We need a small worm gear speed reducer for people who build conveyors, mixers and feeders. They have a 63-frame motor giving 216 W at 1,650 rpm (1.25 Nm) and want roughly 40 rpm, give or take 5, at right angles to it, with at least 25 Nm. It runs both ways, two shifts a day, and should go 10,000 hours with nobody opening it or topping it up. A stopped conveyor mustn't push the motor back round. Play at the output, with the motor held, should stay under 1 degree. We'd make about 5,000 a year.

The motor has the standard IEC 63 B5 face: 140 mm flange, 95 mm spigot standing 3 mm high, four holes on a 115 mm circle at 45 degrees, and an 11 x 23 mm shaft with a 4 mm key. The driven shaft is 19 mm with a 6 mm key, may come from either side, and has no room for a coupling. Chains can pull it sideways with 1,300 N right at the reducer's face. The unit stands on a flat frame on M6 bolts, and the driven shaft's centre can be at most 80 mm above that frame; customers pack up from there. Along the motor's axis we have 170 mm, fixings included, without the motor. Keep it under 3.5 kg, so that one hand can hold it while the other starts the bolts. It's indoors, but dusty and sometimes wet.

We've got the usual lathes, machining centres, grinders, broaching, presses and sheet-metal gear, with foundries, die casters, moulders, forges, heat treaters and platers close by. We have no thread grinder, and our hobber can only feed straight through a blank.

---

**What the motor gives and what the teeth must carry**

A ratio of 40:1 turns 1,650 rpm into 41.25 rpm. For 25 Nm the reducer must be at least 50% efficient (25 / (1.25 × 40)). I expect about 60%, so I size everything for 1.25 × 40 × 0.6 = 30 Nm.

Holding at rest settles the thread. One start of module 1.5 on a 20 mm pitch diameter has a lead angle of 4.3 degrees (4.71 / (π × 20)). It holds if static friction exceeds 0.07, and oiled steel on bronze gives about 0.1. Two starts would need 80 teeth, a wheel 120 mm across at this module, and 8.5 degrees of lead, which needs friction of 0.14 and would run back.

**Why 40 mm between the axes**

The wheel has 40 teeth on 60 mm, so the centres are 40 mm apart. I estimate a mean flank stress of 311 MPa at 30 Nm, against about 400 for the bronze. At 30 mm centres, even the brief's 25 Nm would give about 437 MPa, as stress rises with the root of torque over centre distance cubed.

The tooth force is 30 Nm / 30 mm = 1,000 N, and it pushes the worm along its axis, either way. Sliding speed is 1.7 m/s (π × 0.020 × 1,650 / 60). That calls for a hard, smooth worm in a bronze wheel: nitrided 31CrMoV9 on CuSn12.

**Worm above, driven shaft low**

The motor flange has a radius of 70 mm. With the worm below the wheel, its axis would be at least 70 mm up and the driven shaft at least 110, over the limit of 80. So the worm goes on top: the output is at 71 mm, the worm at 111, and the drum hangs about 20 mm clear of the frame.

The wheel then dips in oil and carries it up to the mesh. The worm's bearings stay above the oil, so they are sealed types, greased for life, and the input lip runs in its own grease.

**Fitting both shafts without couplings**

The motor shaft plugs into the end of the worm. A coupling would put two 23 mm shaft ends in line between barrel and motor, where the flange now takes 15 mm. That adds 31 mm and makes the unit 183.5 mm long, over the 170 allowed.

The output is a hollow shaft, bored 19 mm right through, so the driven shaft can enter from either side. The corners of its keyway lie 12.7 mm from the axis. They would cut through a 25 mm journal; a 30 mm journal leaves 2.3 mm of steel, and 2.0 at the grinding relief. That picks the 6006 bearings.

**Taking 1,000 N of thrust at 1,650 rpm**

A plain 6202 ball bearing would last only about 5,000 hours under the 833 N that goes with 25 Nm, even with no radial load. I use a matched pair of 7202 angular contact bearings, back to back at the closed end, estimated at 18,000 hours at 30 Nm. One direction of thrust goes into the end cover and its three screws, the other into a shoulder in the housing. The 6804 at the motor end floats with 1 mm to spare, so heat doesn't load the pair.

**A housing that opens on both sides**

The wheel is 64.5 mm across and has to get in, so the drum has a 66 mm opening in each side. Two identical plates close them. Each has a spigot, an output bearing, a lip seal and two feet, so shaft loads go straight to the frame. Feet cast on a housing with one open side would save a joint, but would put one bearing seat at the bottom of the drum. Two equal plates need one die.

The eight plate screws hold the torque by friction: at 5 kN each and a friction of 0.12, 8 × 5,000 × 0.12 × 0.043 = 206 Nm.

**Castings, and the one that needs sand**

All the cases are aluminium. The castings are a little under half of the 2.75 kg, and iron in the same walls would take the unit well past 4 kg.

Plates, flange and end cover are pressure die cast in A380, with thin walls, and drafted ribs on the plates and flange. The housing can't be. Its end screws sit on a 45 mm circle in a 54 mm barrel, so the end openings are only 32 and 35 mm. Steel slides drawn out through them would leave a wall 11 mm thick along the barrel. A sand core in a gravity die hollows it to 4.5 mm, in A356.

**Cutting the gears with the machines we have**

With no thread grinder, a case-hardened worm would keep its quenching distortion. Nitriding has no quench, so the thread is finish-cut first, then nitrided and polished.

The wheel's teeth must wrap round the worm. Our hobber feeds only straight through, which would leave contact at a point, so the teeth are milled. The thread gap has 0.12 mm of backlash.

**Sealing for life**

There are spring-loaded lip seals at the three shaft exits, FKM at the fast, hot input and NBR at the output, where each has a dust lip too. O-rings close the four fixed joints, squeezed about 22%. The fill is 0.07 litre of synthetic gear oil, with air above it and no breather. Water that gets behind the motor face drains through notches at the bottom of the flange.

The other bought parts are the lock nut, shims, wheel key, M5 hex screws, M8 studs, a taper oil plug and two hot-surface signs.

**Order of assembly**

1. Press the wheel and bearings on the hollow shaft, and the bearings on the worm, and tighten the lock nut.
2. Slide the worm set in from the closed end. Shim it, then fit the cover, flange and input seal.
3. Bring the wheel in through the side, lower it 4 mm, pass it under the worm and lift it into mesh. It clears the worm by 0.25 mm.
4. Fit the plates with shims and O-rings. Tighten them with all four feet on a surface plate, then press in the output seals, with grease between their lips.
5. Fill with oil, close the plug, then fit the studs, nameplate and hot-surface signs.

**Check against the brief**

- Speed: met, 41.25 rpm in a range of 35 to 45.
- Torque of 25 Nm: to be tested. I expect 30 Nm, but it rests on the friction of a run-in pair.
- Holding at rest: to be tested. It should hold on a steady frame, by the friction assumed above. Vibration can undo it, so a hanging load needs a brake. So does a loaded sloping conveyor: its motor must have a brake that holds at least the motor's own 1.25 Nm, however little the gears lose, which makes it dearer.
- Play under 1 degree: not yet shown. The gears give 0.23 degrees (0.12 / 30 rad) at nominal centres. One degree is 0.52 mm at the teeth, which leaves 0.40 mm for tolerances, the worm's end float and wear; these have still to be added up.
- 10,000 hours unopened: to be tested. The worm's bearings pass by estimate; lips, oil and wheel wear need a running test.
- Side pull of 1,300 N: met in the bearings, open in the feet. The nearer bearing takes 1,300 × 66 / 47 = 1,800 N, or 2,300 N with half the tooth force added, against a static rating of about 8.3 kN. If one plate took all the tipping, a foot bolt would see (92 + 30) Nm / 70 mm = 1.7 kN. That is about 50 MPa at the foot's root, with the bolt at the outer end of its slot, against a yield of about 160 MPa. The 4 mm plate above each foot, braced by one rib, bends too: its stress must be worked out, and plate or rib thickened if it's too high.
- Motor and driven shaft fits: met. The flange takes the 95 mm spigot and has M8 studs on 115 mm; the bores are 11 and 19 mm, with 4 and 6 mm keyways. The feet have 7 mm slots for M6.
- Shaft height: met, 71 mm of 80.
- Length: met, 152.5 mm of 170, over studs and screw heads.
- Mass: met, 2.75 kg of 3.5.
- 5,000 a year: open. Milling the wheels takes 6,250 machine hours, and we must work out whether we have them.
- Dust and wet: to be tested. A single lip at the output would meet dust and water directly, so the seals there are DIN 3760 type AS, with a dust lip outside the oil lip. They sit 2 mm inside the hub, which keeps their outer face 0.7 mm short of the end of the full journal. At 0.5 mm, just clear of the bore's lead-in, it would stand 0.8 mm past that end, and the dust lip could miss the journal.

**Weak spots**

- About 86 W turns into heat (216 × 0.4). I estimate a case at 80 to 85 °C, too hot to touch; this is to be tested. So each side plate carries a 20 mm hot-surface sign between its upper ribs. A sign stops no hand, so instructions packed with each unit must have the machine's builder put an open guard wherever hands can reach the case. They must also name the loads that need a motor with a brake. The test must be run with such a guard on, as it slows the cooling. Guard and brake belong to the machine, and the model has neither, nor the instructions yet. Customers have still to be asked whether they accept both.
- Milling takes about 75 minutes a wheel, or 6,250 machine hours a year. A worm hob, and a machine that can plunge it, should be the first purchase.
- The feet are on separate plates, so they are level only if set that way at assembly.
- The housing is thick at its two bearing collars, and each needs a riser.
- There is no level plug, so the oil can't be checked in service.

design.py (build123d, millimetres) builds the pieces and their assembly, and ends with product, the parts list, where each made piece names the folder of its shop programs. Its other words: bodies: what moves as one, the first standing still; joins: how the copies of a body hold; joints: a tree, each at 0 in the pose drawn; couples: gears, screws, belts and cables; order: each copy with the way it comes from, and how far; show: about six seconds of the product at work; stands: false if it is held, hung or bolted down; mounted: what a wall, door or bench holds; carries: the load of its use; yearly: how many are made in a year; spec: the ratings, loads, sizes and flows of such a product; fills: oil, gas, sand, potting or vacuum in a vessel, not drawn.

FILE: design.py
"""Worm gear speed reducer: 40 mm centres, 40:1, IEC 63 B5 input, 19 mm hollow output, on two footed side plates."""
from functools import cache
from math import atan2, cos, hypot, pi, radians, sin, sqrt, tan

from build123d import *


# Layout
axis_height, centres = 71, 40
stock, bore_stock = 0.5, 0.3  # on the machined faces and bore mouths of the pressure die castings
draft, slight_draft, blend = 2, 1, 0.8
edge_break = 0.3  # on the machined edges that a hand meets

# Gear pair: a ZA worm with one start, right hand, in a throated wheel
module, teeth, pressure_angle, backlash = 1.5, 40, 20, 0.12
wheel_pitch_d = module * teeth
worm_pitch_d = 2 * centres - wheel_pitch_d
worm_tip_d, throat_d, wheel_tip_d = worm_pitch_d + 2 * module, wheel_pitch_d + 2 * module, wheel_pitch_d + 3 * module
lead = pi * module  # a lead angle of 4.3 degrees: it holds at rest, though not under vibration
dedendum, root_width, root_round = 1.25 * module, 1, 0.2  # the worm's root is a flat; the wheel's is rounded out below the dedendum
tooth_depth = module + dedendum

# Bought parts: bore, outside, width
output_bearing, end_bearing, input_bearing = (30, 55, 13), (15, 35, 11), (20, 32, 7)  # 6006, 7202, 6804
output_seal, input_seal = (30, 47, 7), (20, 32, 5)
output_shim, end_shim = (45, 55, 0.5), (28, 35, 0.5)
lock_nut = (15, 25, 5)  # DIN 981 KM2
cord, groove_width, groove_depth, groove_land = 1.5, 2, 1.15, 1.5  # O-rings on the spigots
side_cord, side_groove_d, side_groove_width, side_groove_depth = 2, 72, 2.5, 1.55  # O-rings under the side plates
screw_d, screw_hole, tap_drill, short_screw, long_screw = 5, 5.5, 4.2, 14, 16

# Fits, on the diameter
ring_fit, wheel_fit = 0.01, 0.03  # interference of the inner rings (k5) and of the wheel
hole_play, socket_play, register_play, spigot_play = 0.01, 0.025, 0.03, 0.03  # H7, F7, G7 and H7/g6
track_under, lip_lead = 0.1, (1.3, 2.3)  # seal tracks are h11, so that the bearings pass clear, with a DIN 3760 lead-in
output_seat, end_seat, input_seat = (size[1] + hole_play for size in (output_bearing, end_bearing, input_bearing))

# Housing; its end screws leave only narrow openings, so a sand core hollows the barrel in a gravity die
drum_d, drum_half, barrel_d, barrel_half, gusset_width = 100, 30.5, 54, 55, 26
bead_d, bead_circle, bead_angle, bead_start, bead_blend = 8, 49, 35, -52, 4
seam_radius, seam_height = 0.6, 0.3
side_circle, side_screws, end_circle, cover_screws, flange_screws = 86, 4, 45, 3, 6
housing_stock, wall, side_ring, register_d, boss_d, boss_depth = 1.1, 4.5, 6.5, 66, 11, 16
end_collar, input_collar, ring_lead, tap_depth, drill_past = 31, 17, 1, 11.3, 1.3
plug_d, plug_length, plug_pad_d, plug_x, plug_z = 10, 8, 18, 31, 46.5  # M10x1 filler plug on the far side, above the oil

# Side plate
plate_t, hub_d, hub_top, seal_lead = 4, 54, 11, 0.5
seal_sunk = 2  # below the hub's top, so that both lips of the output seal run on the full journal
rib_angle, rib_width, rib_end, rib_low = 20, 2.5, 46, 1.5
foot_span, foot_gap, foot_t, foot_reach, sole_stock = 97, 42, 9, 20.5, 0.7
ledge_t, ledge_lift, ledge_reach = 5, 1, 10
slot_width, slot_length, slots_along, slots_across = 7, 11, 70, 85  # for M6 bolts
boss_height = output_shim[2] + output_bearing[2]
bearing_y = drum_half - boss_height

# Motor flange, IEC 63 B5
flange_d, motor_register, register_depth, stud_circle, stud_d = 140, 95, 4, 115, 8
flange_height, rim_height, ring_width, web_t = 15, 8.5, 4.5, 3.5
pad_d, pad_top, stud_pad, stud_core = 61, 7, 15, 6.2
pair_angle, pair_width, pair_height = 12, 2, 2
stud_in, stud_out = 10, 20  # DIN 939
drain_width, rim_drain, ring_drain = 5, 2.5, 4.5  # the notch in the ring passes behind the motor's spigot
ejector_d, ejector_circle, ejector_depth = 6, 48, 0.3
flange_spigot, flange_bore = 8, 24

# End cover and nameplate
cover_d, cover_t = 55, 4
cover_spigot, cover_bore, nut_room = 5, 29, 0.5
label_size, label_t, label_corner, label_drop = (32, 22), 0.5, 1.5, 4.5
sign_d, sign_at = 20, 27.6  # hot-surface sign, on the flat between the upper ribs of each side plate

# Worm; its socket takes an IEC 63 shaft, 11 x 23, with a DIN 6885 key
socket_d, socket_key, socket_key_top, socket_end = 11, 4, 12.8, 66
socket_floor, chip_room, socket_drill = barrel_half + flange_height - 23, (15.5, 3), 10.8
thread_half, ramp, neck_d, neck_end, end_collar_d, input_collar_d = 12, 4, 16, 22, 20, 23
thread_start = 3 / 8 * lead
nut_face = -barrel_half + cover_spigot + end_shim[2]
tail, end_shoulder = nut_face - lock_nut[2], nut_face + 2 * end_bearing[2]
input_step = barrel_half - flange_spigot
input_shoulder = input_step - 1 - input_bearing[2]  # the input bearing floats, 1 clear of the flange
nut_thread_end, nut_relief_d = nut_face - 0.5, 13.6  # M15x1

# Hollow shaft, 19 H7 with a DIN 6885 keyway, and wheel
shaft_half, bore_d, bore_key, bore_key_top = 42.5, 19, 6, 21.8
wheel_seat_d, shoulder_d, spacer_bore, output_step = 34, 38, 30.1, drum_half + 0.5
wheel_face, wheel_hub_d, wheel_half = 14, 52, 12
key_length, key_width, key_height, key_sunk, key_top = 20, 10, 8, 5, 20.3  # DIN 6885 A
seat_end = wheel_half - 0.2  # short of the wheel's face, so that the spacer bears on the wheel
relief_width, relief_depth, edge = 1.5, 0.3, 0.5
keyway_pose = -45

BASE = (Align.CENTER, Align.CENTER, Align.MIN)
TOP = (Align.CENTER, Align.CENTER, Align.MAX)
worm_axis = Plane((0, 0, centres), x_dir=(0, 0, -1), z_dir=(1, 0, 0))
side_faces = [Plane((0, way * drum_half, 0), x_dir=(1, 0, 0), z_dir=(0, way, 0)) for way in (-1, 1)]
end_faces = [Plane((way * barrel_half, 0, centres), x_dir=(0, 0, -1), z_dir=(way, 0, 0)) for way in (-1, 1)]
plug_face = side_faces[1].shift_origin((plug_x, drum_half, plug_z))


def slope(length, angle=draft):
    return length * tan(radians(angle))


def rounded(points, corners, radius=blend):
    """A polygon with a radius at the listed corners."""
    face = Face(Wire.make_polygon(points))
    return face.fillet_2d(radius, [face.vertices().sort_by_distance(points[k])[0] for k in corners]) if corners else face


def turned(points, plane=Plane.XY, mode=Mode.ADD, blends=()):
    """A body of revolution about the plane's normal, from (radius, height) corners."""
    add(Solid.revolve(plane * (Plane.XZ * rounded(points, blends)), 360, Axis(plane.origin, plane.z_dir)), mode=mode)


def rib(width, *stations):
    """A drafted rib along x with rounded crest and roots; stations are (x, floor, crest)."""
    sections = []
    for x, floor, crest in stations:
        root = width / 2 + slope(crest - floor)
        flank = [(root + blend, floor - 1), (root + blend, floor - 0.05), (root, floor - 0.05), (width / 2, crest)]
        sections.append(Plane.YZ.offset(x) * rounded(flank + [(-y, z) for y, z in flank[::-1]], range(2, 6), 0.6).outer_wire())
    return Solid.make_loft(sections, ruled=True)


def tapped(face, circle, count):
    """Blind M5 holes on a bolt circle."""
    with Locations(face), PolarLocations(circle / 2, count):
        Cylinder(screw_d / 2, tap_depth, align=TOP, mode=Mode.SUBTRACT)
        Cylinder(tap_drill / 2, tap_depth + drill_past, align=TOP, mode=Mode.SUBTRACT)


def keyway(width, reach, start, end):
    with Locations((0, 0, start)):
        Box(reach, width, end - start, align=(Align.MIN, Align.CENTER, Align.MIN), mode=Mode.SUBTRACT)


def turn_spigot(bore, length):
    """Seat face on z = 0 and, under it, a spigot with lead-in and O-ring groove."""
    r, groove, end = (bore - spigot_play) / 2, -groove_land - groove_width, -length
    turned([(0, end), (r - edge, end), (r, end + edge), (r, groove), (r - groove_depth, groove), (r - groove_depth, -groove_land),
            (r, -groove_land), (r, 0), (cover_d, 0), (cover_d, end - 1), (0, end - 1)], mode=Mode.SUBTRACT)


def journal(d, shoulder, end):
    """Outline of a ground seat, from the relief at its shoulder to the chamfer at its end."""
    way, r = (1 if end > shoulder else -1), d / 2
    clear = shoulder + way * relief_width
    return [(r - relief_depth, shoulder), (r - relief_depth, clear), (r, clear), (r, end - way * 2 * edge), (r - edge, end)]


def sealed_journal(d, shoulder, step, end):
    """Outline of a bearing's seat that steps down to a seal's track and ends in the lead-in for its lip."""
    way, seat, track = (1 if end > shoulder else -1), (d + ring_fit) / 2, (d - track_under) / 2
    return [*journal(2 * seat, shoulder, end)[:3], (seat, step), (track, step), (track, end - way * lip_lead[1]), (track - lip_lead[0], end)]


@cache
def housing_core(prints=0):
    """The sand core: wheel room and worm chamber between two end collars and two side rings."""
    room_half, start, end = drum_half - side_ring, end_collar - barrel_half + 0.5, barrel_half - input_collar - 0.5
    with BuildPart() as core:
        with BuildSketch(Plane.XZ):
            Circle(drum_d / 2 - wall + slope(drum_half))
        extrude(amount=room_half, taper=draft, both=True)
        fillet(core.edges().filter_by(GeomType.CIRCLE).group_by(SortBy.RADIUS)[0], 2)
        with BuildPart():
            with Locations(worm_axis.offset(start) * Rot(0, 0, 90)):
                Cylinder(barrel_d / 2 - wall, end - start, align=BASE)
            fillet(edges().filter_by(GeomType.CIRCLE), 3)
        for face in side_faces:
            with Locations(face), PolarLocations(side_circle / 2, side_screws):
                Cone(boss_d / 2, boss_d / 2 + slope(boss_depth, 5), boss_depth, align=TOP, mode=Mode.SUBTRACT)
        for face, depth in zip(end_faces, (end_collar, input_collar)):
            with Locations(face):
                Cone(barrel_d / 2 - 1, barrel_d / 2, depth, align=TOP, mode=Mode.SUBTRACT)
        out, seat, bore = barrel_half + housing_stock + prints, end_bearing[1] / 2 - housing_stock, input_bearing[1] / 2 - housing_stock
        passage, step = input_bearing[1] / 2 + 0.3, end_shoulder - housing_stock
        turned([(0, -out), (seat, -out), (seat, step), (bore, step), (bore, start + 1), (passage, start + 1), (passage, end - 1), (bore, end - 1),
                (bore, out), (0, out)], worm_axis)
        with Locations(Plane.XZ):
            Cylinder(register_d / 2 + 1, 2 * room_half)
            Cylinder(register_d / 2 - housing_stock, 2 * (drum_half + housing_stock + prints))
    return core.part


@cache
def housing_body():
    """The outside of the casting, parted on y = 0; the origin lies on the output axis."""
    half, end = drum_half + housing_stock, barrel_half + housing_stock + slope(barrel_d / 2)
    with BuildPart() as body:
        with Locations(Plane.XZ * Rot(0, 0, -90)):
            Cone(drum_d / 2 + slope(2 * half), drum_d / 2, 2 * half)
        with Locations(worm_axis * Rot(0, 0, 90)):
            Cylinder(barrel_d / 2, 2 * end)
        fillet(body.edges(Select.NEW), 2)
        split(bisect_by=Plane.XZ)
        mirror(about=Plane.XZ)
        with BuildSketch(Plane.XZ):
            Polygon((-drum_d / 2, -8), (drum_d / 2, -8), (barrel_half - 0.5, centres / 2), (0.5 - barrel_half, centres / 2), align=None)
        extrude(amount=gusset_width / 2, taper=draft, both=True)
        for way in (-1, 1):
            bead = Plane(worm_axis.location * Rot(0, 0, way * (90 + bead_angle)) * Pos(bead_circle / 2, 0) * Rot(0, 0, 180))
            turned([(0, bead_start), (bead_d / 4, bead_start), (bead_d / 2, bead_start + 3), (bead_d / 2, end), (0, end)], bead)
        fillet(body.edges().filter_by(Axis.X).filter_by_position(Axis.Z, centres + bead_circle / 3, centres + barrel_d / 2 - 1), bead_blend)
        with Locations(worm_axis):
            Torus(barrel_d / 2 + seam_height - seam_radius, seam_radius)
        with Locations(plug_face.offset(housing_stock)):
            Cone(plug_pad_d / 2 + slope(2 * plug_length), plug_pad_d / 2, 2 * plug_length, align=TOP)
        for x in (-1, 1):
            for y in (-1, 1):
                split(bisect_by=Plane((x * end, 0, 0), z_dir=(x, y * slope(1), 0)), keep=Keep.BOTTOM)
    return body.part


def make_housing():
    with BuildPart() as housing:
        add(housing_body())
        add(housing_core(2), mode=Mode.SUBTRACT)
        for face in (*side_faces, *end_faces):
            split(bisect_by=face, keep=Keep.BOTTOM)
        with Locations(Plane.XZ):
            Cylinder(register_d / 2, 2 * drum_half, mode=Mode.SUBTRACT)
        seat, through, mouth = end_seat / 2, input_seat / 2, slope(ring_lead, 30)
        turned([(0, -barrel_half), (seat + mouth, -barrel_half), (seat, ring_lead - barrel_half), (seat, end_shoulder), (through, end_shoulder),
                (through, barrel_half - ring_lead), (through + mouth, barrel_half), (0, barrel_half)], worm_axis, Mode.SUBTRACT)
        for face in side_faces:
            tapped(face, side_circle, side_screws)
            with BuildSketch(face):
                Circle((side_groove_d + side_groove_width) / 2)
                Circle((side_groove_d - side_groove_width) / 2, mode=Mode.SUBTRACT)
            extrude(amount=-side_groove_depth, mode=Mode.SUBTRACT)
        for face, count in zip(end_faces, (cover_screws, flange_screws)):
            tapped(face, end_circle, count)
        with Locations(plug_face):
            Cylinder(plug_d / 2, 2 * plug_length, align=TOP, mode=Mode.SUBTRACT)
    return housing.part


@cache
def plate_casting():
    """z runs outward from the joint face, y upward from the output axis; parted on that face."""
    sole, foot_top = -axis_height - sole_stock, foot_t - axis_height
    with BuildPart() as casting:
        with BuildSketch(Plane.XY.offset(-stock)):
            with BuildLine():
                arc = CenterArc((0, 0), drum_d / 2, -1, 182)
                Polyline(arc @ 1, (-foot_span / 2, sole), (foot_span / 2, sole), arc @ 0)
            make_face()
        extrude(amount=plate_t + stock, taper=slight_draft)
        with BuildSketch(Plane.XY.offset(-stock)):
            with Locations((0, sole)), GridLocations((foot_span + foot_gap) / 2, 0, 2, 1):
                Rectangle((foot_span - foot_gap) / 2, foot_t + sole_stock, align=(Align.CENTER, Align.MIN))
        extrude(amount=foot_reach + stock, taper=slight_draft)
        with BuildSketch():
            with Locations((0, ledge_lift - axis_height)):
                Rectangle(foot_gap + 4, ledge_t, align=(Align.CENTER, Align.MIN))
        extrude(amount=ledge_reach, taper=draft)
        at_hub, at_foot = (hub_d / 2 - 2, plate_t, hub_top - 1), (1.5 - foot_top / cos(radians(rib_angle)), plate_t, foot_reach - 0.2)
        with Locations(Rot(0, 0, -rib_angle), Rot(0, 0, rib_angle)):
            with PolarLocations(0, 3, 0, 270):
                add(rib(rib_width, at_hub, (rib_end, plate_t, plate_t + rib_low)))
            add(rib(rib_width, at_hub, at_foot), rotation=(0, 0, 270))
        boss, seat, seal = register_d / 2 + bore_stock, output_bearing[1] / 2 - bore_stock, output_seal[1] / 2 - bore_stock
        foot = boss + slope(boss_height)
        turned([(0, -boss_height), (boss, -boss_height), (foot, -stock), (foot + 1.5, -stock), (foot + 1.5, plate_t),
                (hub_d / 2 + slope(hub_top), plate_t), (hub_d / 2, hub_top), (0, hub_top)], blends=(2, 5, 6))
        turned([(0, -boss_height), (seat, -boss_height), (seat - slope(boss_height), -stock), (seal - slope(hub_top), -stock),
                (seal, hub_top - seal_lead - bore_stock), (output_seal[1] / 2 + seal_lead, hub_top), (0, hub_top)], mode=Mode.SUBTRACT, blends=(2,))
    return casting.part


def make_side_plate():
    with BuildPart() as plate:
        add(plate_casting())
        boss, seat, seal = (register_d - spigot_play) / 2, output_seat / 2, output_seal[1] / 2
        turned([(boss, 0), (boss, edge - boss_height), (boss - edge, -boss_height), (drum_d, -boss_height), (drum_d, 0)], mode=Mode.SUBTRACT)
        turned([(0, -boss_height), (seat + edge, -boss_height), (seat, edge - boss_height), (seat, 0), (seal, 0), (seal, hub_top),
                (0, hub_top)], mode=Mode.SUBTRACT)
        with PolarLocations(side_circle / 2, side_screws):
            Cylinder(screw_hole / 2, plate_t, align=BASE, mode=Mode.SUBTRACT)
        sole = Plane.XZ.offset(axis_height)
        split(bisect_by=sole, keep=Keep.BOTTOM)
        with BuildSketch(sole):
            with Locations((0, slots_across / 2 - drum_half)), GridLocations(slots_along, 0, 2, 1):
                SlotOverall(slot_length, slot_width, rotation=90)
        extrude(amount=-foot_t, mode=Mode.SUBTRACT)
        joint_face, soles = plate.faces().sort_by(SortBy.AREA)[-1], plate.faces().sort_by(Axis.Y)[0]
        chamfer(joint_face.outer_wire().edges().sort_by(Axis.Y)[1:] + soles.edges(), edge_break)
    return plate.part


def flange_back(r, over=0):
    """The point at radius r on the flange's conical back, or so much over it."""
    return r, over + (r - cover_d / 2) * (flange_height - rim_height) / ((flange_d - cover_d) / 2)


@cache
def flange_body():
    """The outside of the flange casting; z runs from the barrel's end toward the motor, x downward."""
    top, low, spigot = flange_height + stock, -flange_spigot - stock, input_bearing[1] / 2 + stock
    with BuildPart() as body:
        turned([(0, low), (spigot, low), (spigot + slope(flange_spigot), -stock), (cover_d / 2, -stock), flange_back(cover_d / 2 + 1),
                flange_back(flange_d / 2 - slope(rim_height)), (flange_d / 2, top), (0, top)], blends=(2,))
        fillet(body.edges().filter_by(GeomType.CIRCLE).sort_by(SortBy.RADIUS)[-2], 2)
    return body.part


@cache
def flange_casting():
    """Parted on the motor face."""
    top, low, ring, rim = flange_height + stock, -flange_spigot - stock, motor_register / 2, flange_d / 2 - ring_width
    seal, floor, lean = input_seal[1] / 2 - bore_stock, pad_top - input_seal[2] + stock, slope(rim_height, 3)
    with BuildPart() as casting:
        add(flange_body())
        turned([(ring + ring_width, top), flange_back(ring + ring_width + lean, web_t), flange_back(rim - lean, web_t), (rim, top)],
               mode=Mode.SUBTRACT, blends=(1, 2))
        turned([(0, top), (ring - bore_stock, top), flange_back(ring - bore_stock - lean, web_t), flange_back(pad_d / 2 + lean, web_t),
                (pad_d / 2, pad_top), (seal, pad_top), (seal - lean, floor), (flange_bore / 2, floor), (flange_bore / 2 - 1.5 * lean, low), (0, low)],
               mode=Mode.SUBTRACT, blends=(2, 3, 6))
        inner, outer = flange_back(ring + 2, web_t), flange_back(rim + 1, web_t)
        with Locations(Rot(0, 0, -pair_angle), Rot(0, 0, pair_angle)), PolarLocations(0, flange_screws):
            add(rib(pair_width, (*flange_back(pad_d / 2 - 1, web_t), pad_top - 0.5), (*inner, inner[1] + pair_height)))
        with PolarLocations(0, 8, 22.5):
            add(rib(rib_width, (*inner, flange_height - rib_low), (*outer, flange_height - rib_low)))
        with PolarLocations(0, 4, 45):
            add(rib(stud_pad, (*inner, top), (*outer, top)))
        with PolarLocations(stud_circle / 2, 4, 45):
            Cone(stud_core / 2 - slope(top, 2.5), stud_core / 2, top, align=BASE, mode=Mode.SUBTRACT)
        for r, depth in ((ring, ring_drain), (rim, rim_drain)):
            with BuildSketch(Plane.XY.offset(top)):
                with Locations((r + ring_width / 2, 0)):
                    Rectangle(2 * ring_width, drain_width)
            extrude(amount=-depth - stock, taper=2 * draft, mode=Mode.SUBTRACT)
        with Locations((0, 0, pad_top - ejector_depth)), Locations(Rot(0, 0, -30), Rot(0, 0, 30)), PolarLocations(ejector_circle / 2, 2):
            Cylinder(ejector_d / 2, 1, align=BASE, mode=Mode.SUBTRACT)
        with Locations((0, 0, flange_back((stud_circle - ejector_d) / 2, web_t - 0.1)[1])), PolarLocations(stud_circle / 2, 6, 30):
            Cylinder(ejector_d / 2, 2, align=BASE, mode=Mode.SUBTRACT)
    return casting.part


def make_motor_flange():
    with BuildPart() as flange:
        add(flange_casting())
        split(bisect_by=Plane.XY.offset(flange_height), keep=Keep.BOTTOM)
        ring, step = (motor_register + register_play) / 2, flange_height - register_depth
        turned([(0, step), (ring, step), (ring, flange_height - edge), (ring + edge, flange_height), (0, flange_height)], mode=Mode.SUBTRACT)
        seal, floor = input_seal[1] / 2, pad_top - input_seal[2]
        turned([(0, floor), (seal, floor), (seal, pad_top - seal_lead), (seal + seal_lead, pad_top), (0, pad_top)], mode=Mode.SUBTRACT)
        turn_spigot(input_bearing[1], flange_spigot)
        with PolarLocations(end_circle / 2, flange_screws):
            Cylinder(screw_hole / 2, pad_top, align=BASE, mode=Mode.SUBTRACT)
        with PolarLocations(stud_circle / 2, 4, 45):
            Cylinder(stud_d / 2, flange_height, align=BASE, mode=Mode.SUBTRACT)
    return flange.part


@cache
def cover_casting():
    """z runs outward from the barrel's end, x downward; parted on the inner face."""
    low, spigot, lean = -cover_spigot - stock, end_bearing[1] / 2 + stock, slope(cover_spigot, 5)
    with BuildPart() as casting:
        turned([(0, nut_room), (cover_bore / 2 - lean, nut_room), (cover_bore / 2, low), (spigot, low), (spigot + slope(cover_spigot), -stock),
                (cover_d / 2, -stock), (cover_d / 2 - slope(cover_t + stock), cover_t), (0, cover_t)], blends=(1, 4, 6))
    return casting.part


def make_end_cover():
    with BuildPart() as cover:
        add(cover_casting())
        turn_spigot(end_bearing[1], cover_spigot)
        chamfer(cover.edges().filter_by(GeomType.CIRCLE).sort_by(SortBy.RADIUS)[-1], edge_break)
        with PolarLocations(end_circle / 2, cover_screws):
            Cylinder(screw_hole / 2, cover_t, align=BASE, mode=Mode.SUBTRACT)
    return cover.part


# Outline of the worm between its bearings, from the closed end
worm_waist = [(end_collar_d / 2, end_shoulder), (end_collar_d / 2, -neck_end - ramp), (neck_d / 2, -neck_end),
              (neck_d / 2, -thread_half - ramp), (worm_tip_d / 2, -thread_half), (worm_tip_d / 2, thread_half),
              (neck_d / 2, thread_half + ramp), (neck_d / 2, neck_end), (input_collar_d / 2, neck_end + ramp),
              (input_collar_d / 2, input_shoulder)]


def make_worm():
    root, socket, room_floor = worm_pitch_d / 2 - dedendum, (socket_d + socket_play) / 2, socket_floor - chip_room[1]
    nut, seat_start = lock_nut[0] / 2, nut_thread_end + relief_width
    with BuildPart() as worm:
        turned([(0, tail), (nut - edge, tail), (nut, tail + edge), (nut, nut_thread_end), (nut_relief_d / 2, nut_thread_end), (nut_relief_d / 2, seat_start),
                *journal(end_bearing[0] + ring_fit, end_shoulder, seat_start)[::-1], *worm_waist,
                *sealed_journal(input_bearing[0], input_shoulder, input_step, socket_end),
                (socket + edge, socket_end), (socket, socket_end - edge), (socket, socket_floor),
                (chip_room[0] / 2, socket_floor), (chip_room[0] / 2, room_floor), (socket_drill / 2, room_floor),
                (0, room_floor - slope(socket_drill / 2, 20))])
        keyway(socket_key, socket_key_top - socket_d / 2, socket_floor, socket_end)
        deep = tooth_depth + 0.2
        flank = root_width / 2 + slope(deep, pressure_angle)
        gap = Face(Wire.make_polygon([(root, 0, -root_width / 2), (root + deep, 0, -flank), (root + deep, 0, flank), (root, 0, root_width / 2)]))
        turn = Solid.sweep(gap, Edge.make_helix(lead, lead, root), is_frenet=True)
        for k in range(-4, 4):
            add(Pos(0, 0, thread_start + k * lead) * turn, mode=Mode.SUBTRACT)
    return worm.part


def tooth_gap(z):
    """The gap that the worm's thread, with backlash and tip clearance, rolls out of the wheel at z from its middle."""
    worm_r, wheel_r, advance = worm_pitch_d / 2, wheel_pitch_d / 2, lead / (2 * pi)
    deepest, shallowest = sqrt((worm_r + dedendum) ** 2 - z ** 2), worm_r - 1.4 * module

    def flank(h, side):
        """The wheel's point that touches the thread h below the worm's axis, when their normal passes through the pitch point."""
        r = hypot(h, z)
        along = advance * atan2(z, h) + side * ((lead - root_width + backlash) / 2 - slope(r - worm_r + dedendum, pressure_angle))
        contact = (h - worm_r) / (advance * z / r ** 2 + side * slope(h / r, pressure_angle))
        return Vector(centres - h, contact, z).rotate(Axis.Z, (along - contact) / wheel_r * 180 / pi)

    left, right = ([flank(deepest + k * (shallowest - deepest) / 6, side) for k in range(7)] for side in (1, -1))
    root = Edge.make_three_point_arc(right[0], (centres - deepest - root_round, advance * atan2(z, deepest), z), left[0])
    return Wire([Edge.make_spline(left), Edge.make_line(left[-1], right[-1]), Edge.make_spline(right[::-1]), root])


def make_worm_wheel():
    with BuildPart() as wheel:
        side = [(wheel_tip_d / 2, wheel_face / 2), (wheel_hub_d / 2, wheel_face / 2), (wheel_hub_d / 2, wheel_half - edge),
                (wheel_hub_d / 2 - edge, wheel_half), (wheel_seat_d / 2 + edge, wheel_half), (wheel_seat_d / 2, wheel_half - edge)]
        turned(side + [(r, -z) for r, z in side[::-1]])
        Torus(centres, centres - throat_d / 2, mode=Mode.SUBTRACT)
        keyway(key_width, key_top, -wheel_half, wheel_half)
        gap = Solid.make_loft([tooth_gap(k * (wheel_face + 0.4) / 8) for k in range(-4, 5)])
        with PolarLocations(0, teeth):
            add(gap, mode=Mode.SUBTRACT)
    return wheel.part


def make_hollow_shaft():
    r = (bore_d + hole_play) / 2
    with BuildPart() as shaft:
        bore = [(r + edge, shaft_half), (r, shaft_half - edge)]
        turned([*sealed_journal(output_bearing[0], -bearing_y, -output_step, -shaft_half)[::-1],
                (shoulder_d / 2, -bearing_y), (shoulder_d / 2, -wheel_half), *journal(wheel_seat_d + wheel_fit, -wheel_half, seat_end),
                *sealed_journal(output_bearing[0], seat_end, output_step, shaft_half), *bore, *[(r, -z) for r, z in bore[::-1]]])
        keyway(bore_key, bore_key_top - bore_d / 2, -shaft_half, shaft_half)
        with BuildSketch(Plane.YZ.offset(key_sunk - wheel_seat_d / 2)):
            SlotOverall(key_length, key_width, rotation=90)
        extrude(amount=-key_height, mode=Mode.SUBTRACT)
    return shaft.part


def make_ring(bore, outside, width):
    with BuildPart() as ring:
        Cylinder(outside / 2, width, align=BASE)
        Cylinder(bore / 2, width, align=BASE, mode=Mode.SUBTRACT)
    return ring.part


def make_spacer():
    return make_ring(spacer_bore, shoulder_d, bearing_y - wheel_half)


def make_nameplate():
    with BuildPart() as label:
        with BuildSketch():
            RectangleRounded(*label_size, label_corner)
        extrude(amount=label_t)
    return label.part


# Bought parts
def make_bearing(bore, outside, width):
    # Inner and outer ring; balls and cage are one band on the inner ring, which runs in the outer raceway
    track, ball = bore + 0.32 * (outside - bore), width / 5
    with BuildPart() as inner:
        add(make_ring(bore, track, width))
        with Locations((0, 0, width / 2)):
            Torus(track / 2, ball / 2)
    with BuildPart() as outer:
        add(make_ring(track + 0.5, outside, width))
        with Locations((0, 0, width / 2)):
            Torus(track / 2, ball / 2 + 0.05, mode=Mode.SUBTRACT)
    return inner.part, outer.part


def make_lip_seal(bore, outside, width, dust_lip=False):
    # Open toward the oil at z = 0; its steel case and garter spring are one with the rubber
    r, case = bore / 2, outside / 2 + 0.1
    back = [(r + 1, width - 1), (r - 0.1, width - 0.3), (r + 0.4, width - 1.5)] if dust_lip else [(r + 0.4, width - 1)]
    with BuildPart() as seal:
        turned([(case, 0), (case, width), (r + 3, width), (r + 2.5, width - 1), *back, (r + 0.4, 3.5), (r - 0.3, 1.8),
                (r + 0.5, 0.8), (r + 2, 0.8), (r + 2, width - 2.2), (case - 1.4, width - 2.2), (case - 1.4, 0)])
    return seal.part


def make_sign():
    with BuildPart() as sign:
        Cylinder(sign_d / 2, label_t, align=BASE)
    return sign.part


def make_o_ring(outside, section=cord):
    with BuildPart() as ring:
        Torus((outside - section) / 2, section / 2)
    return ring.part


def make_lock_nut(bore, outside, width):
    """DIN 981; its narrow face, on z = 0, bears on the inner ring."""
    with BuildPart() as nut:
        turned([(bore / 2, 0), (outside / 2 - 2, 0), (outside / 2, slope(2, 30)), (outside / 2, width), (bore / 2, width)])
        with PolarLocations(outside / 2, 4):
            Box(4, 4, width, align=BASE, mode=Mode.SUBTRACT)
    return nut.part


def make_screw(length):
    """ISO 4017 M5."""
    with BuildPart() as screw:
        with BuildSketch():
            RegularPolygon(4, 6, major_radius=False)
        extrude(amount=3.5)
        turned([(0, 0), (5, 0), (5, 2.9), (4, 3.5), (0, 3.5)], mode=Mode.INTERSECT)
        Cylinder(screw_d / 2, length, align=TOP)
    return screw.part


def make_stud():
    with BuildPart() as stud:
        Cylinder(stud_d / 2, stud_in + stud_out, align=TOP)
        chamfer(stud.edges().filter_by(GeomType.CIRCLE), 0.6)
    return stud.part


def make_plug():
    # DIN 906 M10x1; its thread, which seals by its 1:16 taper, is drawn parallel
    with BuildPart() as plug:
        Cylinder(plug_d / 2, plug_length, align=BASE)
        with BuildSketch():
            RegularPolygon(2.5, 6, major_radius=False)
        extrude(amount=4, mode=Mode.SUBTRACT)
    return plug.part


def make_key():
    with BuildPart() as key:
        with BuildSketch():
            SlotOverall(key_length, key_width)
        extrude(amount=key_height)
    return key.part


if __name__ == "__main__":
    plate, side_o_ring, stud = make_side_plate(), make_o_ring(side_groove_d + side_cord, side_cord), make_stud()
    screw, flange_screw = make_screw(short_screw), make_screw(long_screw)
    shim, seal, sign = make_ring(*output_shim), make_lip_seal(*output_seal, dust_lip=True), make_sign()
    output_rings, end_rings, input_rings = (make_bearing(*size) for size in (output_bearing, end_bearing, input_bearing))
    centre = Pos(0, 0, axis_height)
    sides = [centre * Rot(0, 0, turn) * Rot(90, 0, 0) for turn in (0, 180)]
    output = sides[0] * Rot(0, 0, keyway_pose)
    barrel = centre * Location(worm_axis)
    closed_end, motor_end = (centre * Location(face) for face in end_faces)
    assembly = Compound(children=[
        centre * make_housing(),  # Housing-1
        *[side * Pos(0, 0, drum_half) * plate for side in sides],  # Side plate
        motor_end * make_motor_flange(),  # Motor flange-1
        closed_end * make_end_cover(),  # End cover-1
        closed_end * Pos(label_drop, 0, cover_t) * Rot(0, 0, 90) * make_nameplate(),  # Nameplate-1
        *[side * Pos(sign_at, sign_at, drum_half + plate_t) * sign for side in sides],  # Hot-surface sign
        barrel * Rot(0, 0, keyway_pose) * make_worm(),  # Worm-1
        output * make_hollow_shaft(),  # Hollow shaft-1
        output * Rot(0, 0, 180) * make_worm_wheel(),  # Worm wheel-1
        output * Pos(key_sunk - wheel_seat_d / 2, 0, 0) * Rot(0, -90, 0) * make_key(),  # Wheel key-1
        output * Pos(0, 0, wheel_half) * make_spacer(),  # Spacer-1
        *[side * Pos(0, 0, bearing_y) * output_rings[0] for side in sides],  # Output bearing inner ring
        *[side * Pos(0, 0, bearing_y) * output_rings[1] for side in sides],  # Output bearing outer ring
        *[side * Pos(0, 0, drum_half - output_shim[2]) * shim for side in sides],  # Output shim
        *[side * Pos(0, 0, drum_half + hub_top - seal_sunk - output_seal[2]) * seal for side in sides],  # Output seal
        *[barrel * Pos(0, 0, end_shoulder - k * end_bearing[2]) * end_rings[0] for k in (1, 2)],  # End bearing inner ring
        *[barrel * Pos(0, 0, end_shoulder - k * end_bearing[2]) * end_rings[1] for k in (1, 2)],  # End bearing outer ring
        barrel * Pos(0, 0, nut_face) * Rot(180, 0, 0) * make_lock_nut(*lock_nut),  # Lock nut-1
        barrel * Pos(0, 0, cover_spigot - barrel_half) * make_ring(*end_shim),  # End shim-1
        barrel * Pos(0, 0, input_shoulder) * input_rings[0],  # Input bearing inner ring-1
        barrel * Pos(0, 0, input_shoulder) * input_rings[1],  # Input bearing outer ring-1
        motor_end * Pos(0, 0, pad_top - input_seal[2]) * make_lip_seal(*input_seal),  # Input seal-1
        closed_end * Pos(0, 0, -groove_land - groove_width / 2) * make_o_ring(end_bearing[1]),  # Cover O-ring-1
        motor_end * Pos(0, 0, -groove_land - groove_width / 2) * make_o_ring(input_bearing[1]),  # Flange O-ring-1
        *[side * Pos(0, 0, drum_half - side_groove_depth / 2) * side_o_ring for side in sides],  # Plate O-ring
        *[side * Pos(0, 0, drum_half + plate_t) * at * screw for side in sides for at in PolarLocations(side_circle / 2, side_screws)],  # Plate screw
        *[closed_end * Pos(0, 0, cover_t) * at * screw for at in PolarLocations(end_circle / 2, cover_screws)],  # Cover screw
        *[motor_end * Pos(0, 0, pad_top) * at * flange_screw for at in PolarLocations(end_circle / 2, flange_screws)],  # Flange screw
        *[motor_end * Pos(0, 0, flange_height + stud_out) * at * stud for at in PolarLocations(stud_circle / 2, 4, 45)],  # Motor stud
        centre * Location(plug_face.reverse()) * make_plug(),  # Oil plug-1
    ])


def copies(name, last, first=1):
    return [f"{name}-{k}" for k in range(first, last + 1)]


def put(names, way, travel):
    return {"put": names, "from": way, "travel": travel}


def rings(bearing, k=1):
    return [f"{bearing} bearing inner ring-{k}", f"{bearing} bearing outer ring-{k}"]


def die_cast(folder):
    return {"folder": folder, "material": "aluminium A380", "finish": "cast aluminium"}


MOTOR, CLOSED, NEAR, FAR = [1, 0, 0], [-1, 0, 0], [0, -1, 0], [0, 1, 0]
worm_height = axis_height + centres
product = {
    "name": "Worm gear speed reducer, 40:1",
    "yearly": 5000,
    "pieces": {
        "Housing": {**die_cast("housing"), "material": "aluminium A356"},
        "Side plate": die_cast("side_plate"),
        "Motor flange": die_cast("motor_flange"),
        "End cover": die_cast("end_cover"),
        "Worm": {"folder": "worm", "material": "nitriding steel 31CrMoV9", "finish": "dark steel"},
        "Hollow shaft": {"folder": "hollow_shaft", "material": "steel C45", "finish": "dark steel"},
        "Worm wheel": {"folder": "worm_wheel", "material": "bronze CuSn12", "finish": "bronze"},
        "Spacer": {"folder": "spacer", "material": "free-cutting steel 11SMnPb30", "finish": "steel"},
        "Nameplate": {"folder": "nameplate", "material": "aluminium 1050-H14", "finish": "aluminium"},
        "Hot-surface sign": {"bought": "warning sign ISO 7010 W017 hot surface, printed aluminium disc 20x0.5, self-adhesive",
                             "material": "aluminium 1050-H14", "finish": "aluminium"},
        "Wheel key": {"bought": "parallel key DIN 6885 A 10x8x20", "material": "steel C45", "finish": "steel"},
        **{f"{name} bearing {ring} ring": {"bought": bought, "finish": "steel"} for ring in ("inner", "outer")
           for name, bought in (("Output", "BEARING 6006"),
                                # A matched pair, back to back, takes the worm's thrust both ways; the input bearing takes none
                                ("End", "angular contact ball bearing 7202 B 2RS 15x35x11, sealed and greased for life, for pairing"),
                                ("Input", "ball bearing 6804 2RS 20x32x7, sealed and greased for life"))},
        "Lock nut": {"bought": "bearing lock nut DIN 981 KM2 M15x1", "material": "steel", "finish": "steel",
                     "threads": [{"male": False, "d": lock_nut[0], "pitch": 1, "from": [0, 0, 0], "to": [0, 0, lock_nut[2]]}]},
        "Output shim": {"bought": "shim ring DIN 988 45x55x0.5", "material": "steel", "finish": "steel"},
        "End shim": {"bought": "shim ring 28x35x0.5", "material": "steel", "finish": "steel"},
        "Output seal": {"bought": "radial shaft seal DIN 3760 AS 30x47x7 NBR", "material": "rubber NBR", "finish": "black rubber"},
        "Input seal": {"bought": "radial shaft seal DIN 3760 A 20x32x5 FKM", "material": "rubber FKM", "finish": "black rubber"},
        "Cover O-ring": {"bought": "ORING 32x1.5", "material": "rubber NBR"},
        "Flange O-ring": {"bought": "ORING 29x1.5", "material": "rubber NBR"},
        "Plate O-ring": {"bought": "ORING 70x2", "material": "rubber NBR"},
        "Plate screw": {"bought": f"ISO4017 M5x{short_screw}", "finish": "zinc steel"},
        "Cover screw": {"bought": f"ISO4017 M5x{short_screw}", "finish": "zinc steel"},
        "Flange screw": {"bought": f"ISO4017 M5x{long_screw}", "finish": "zinc steel"},
        "Motor stud": {"bought": f"stud DIN 939 M8x{stud_out} 5.6", "material": "steel", "finish": "dark steel",
                       "threads": [{"male": True, "d": stud_d, "pitch": 1.25, "from": [0, 0, 0], "to": [0, 0, -stud_out - stud_in]}]},
        "Oil plug": {"bought": "taper screw plug DIN 906 M10x1, coated with sealant", "material": "steel", "finish": "zinc steel",
                     "threads": [{"male": True, "d": plug_d, "pitch": 1, "from": [0, 0, 0], "to": [0, 0, plug_length]}]},
    },
    "bodies": {
        "case": ["Housing-1"],
        "worm": ["Worm-1", *copies("End bearing inner ring", 2), "Lock nut-1", "Input bearing inner ring-1"],
        "wheel": ["Hollow shaft-1", "Worm wheel-1", "Wheel key-1", "Spacer-1", *copies("Output bearing inner ring", 2)],
    },
    "joins": [
        ["Worm wheel-1", "Hollow shaft-1", "press"],
        *[[ring, "Worm-1", "press"] for ring in (*copies("End bearing inner ring", 2), "Input bearing inner ring-1")],
        *[[ring, "Hollow shaft-1", "press"] for ring in copies("Output bearing inner ring", 2)],
        *[[f"Output seal-{k}", f"Side plate-{k}", "press"] for k in (1, 2)],
        ["Input seal-1", "Motor flange-1", "press"],
        ["Nameplate-1", "End cover-1", "glue"],
        *[[f"Hot-surface sign-{k}", f"Side plate-{k}", "glue"] for k in (1, 2)],
        # Nut, studs and screws hold by their threads; the glue is thread-locking compound, which a spanner undoes
        ["Lock nut-1", "Worm-1", "glue"],
        *[[stud, "Motor flange-1", "glue"] for stud in copies("Motor stud", 4)],
        *[[screw, "Housing-1", "glue"] for name, count in (("Plate", 2 * side_screws), ("Cover", cover_screws), ("Flange", flange_screws))
          for screw in copies(f"{name} screw", count)],
    ],
    "joints": [
        {"name": "input", "type": "hinge", "on": "case", "moves": "worm", "at": [0, 0, worm_height], "axis": MOTOR},
        {"name": "output", "type": "hinge", "on": "case", "moves": "wheel", "at": [0, 0, axis_height], "axis": NEAR},
    ],
    "couples": [{"follows": "output", "drive": "input", "ratio": 1 / teeth, "between": ["Worm wheel-1", "Worm-1"]}],
    "order": [
        {"group": "worm set", "steps": [
            {"put": ["Worm-1"]},
            put(rings("End", 1), CLOSED, 30), put(rings("End", 2), CLOSED, 20), put(["Lock nut-1"], CLOSED, 8), put(rings("Input"), MOTOR, 30)]},
        {"group": "wheel set", "steps": [
            {"put": ["Hollow shaft-1"]},
            put(["Wheel key-1"], [-cos(radians(keyway_pose)), 0, -sin(radians(keyway_pose))], 10),
            put(["Worm wheel-1"], NEAR, 60), put(["Spacer-1"], NEAR, 35),
            put(rings("Output", 1), NEAR, 30), put(rings("Output", 2), FAR, 30)]},
        {"group": "cover", "steps": [{"put": ["End cover-1"]}, put(["Cover O-ring-1"], MOTOR, 10)]},
        {"group": "flange", "steps": [{"put": ["Motor flange-1"]}, put(["Flange O-ring-1"], CLOSED, 12)]},
        *[{"group": f"plate {k}", "steps": [{"put": [f"Side plate-{k}"]}, put([f"Output shim-{k}"], way, 20)]} for k, way in ((1, FAR), (2, NEAR))],
        {"put": ["Housing-1"]},
        put(["@worm set"], CLOSED, 125), put(["End shim-1"], CLOSED, 10), put(["@cover"], CLOSED, 10), put(copies("Cover screw", cover_screws), CLOSED, 18),
        put(["@flange"], MOTOR, 25), put(copies("Flange screw", flange_screws), MOTOR, 30),
        put(["Input seal-1"], MOTOR, 20),
        # The wheel goes in through the register, passes under the worm and is lifted into mesh
        {"put": ["@wheel set"], "path": [[0, 0, -4], [0, -16.7, 0], [0, 0, 4], [0, -60, 0]]},
        *[step for k, way in ((1, NEAR), (2, FAR)) for step in (put([f"Plate O-ring-{k}"], way, 20), put([f"@plate {k}"], way, 30))],
        # The screws are tightened with all four feet on a surface plate; a mandrel that stops on the hub sets each seal
        *[step for k, way in ((1, NEAR), (2, FAR)) for step in (
            put(copies("Plate screw", k * side_screws, (k - 1) * side_screws + 1), way, 18), put([f"Output seal-{k}"], way, 15))],
        put(["Oil plug-1"], FAR, 12),  # after the measured fill, which lasts for life
        put(copies("Motor stud", 4), MOTOR, 15),
        put(["Nameplate-1"], CLOSED, 10),
        *[put([f"Hot-surface sign-{k}"], way, 10) for k, way in ((1, NEAR), (2, FAR))],
    ],
    "show": [{"move": {"input": 360 * teeth / 2}, "seconds": 6, "steady": True}],
    "fills": [{"in": "Housing-1", "of": "synthetic gear oil", "litres": 0.07},  # the wheel dips 15 deep; the air above it needs no breather
              {"in": "Motor flange-1", "of": "grease", "litres": 0.001}],  # between the input bearing and the seal, for its lip
    "carries": [{"on": ["Hollow shaft-1"], "newtons": 1300}],  # the radial load, which in use overhangs on the driven shaft
    "stands": False,
    "mounted": copies("Side plate", 2),
    "spec": {
        "mates": [["Motor flange-1", "IEC 63 B5 input"], ["Worm-1", "keyed hub 11", [socket_end, 0, worm_height], MOTOR], ["Hollow shaft-1", "keyed hub 19"]],
        "work": [{"drive": "input", "by": "motor", "out": "output", "travel": 360 / teeth, "newtons": 27000, "rated": 1250}],
        "loads": [{"joint": "output", "newton_metres": 30}, {"joint": "input", "newton_metres": 1.25}],
        "size": [152.5, 140, 181], "grams": 2750, "watts": 216,  # shaft power at 1650 rpm; nothing in it is electric
    },
}
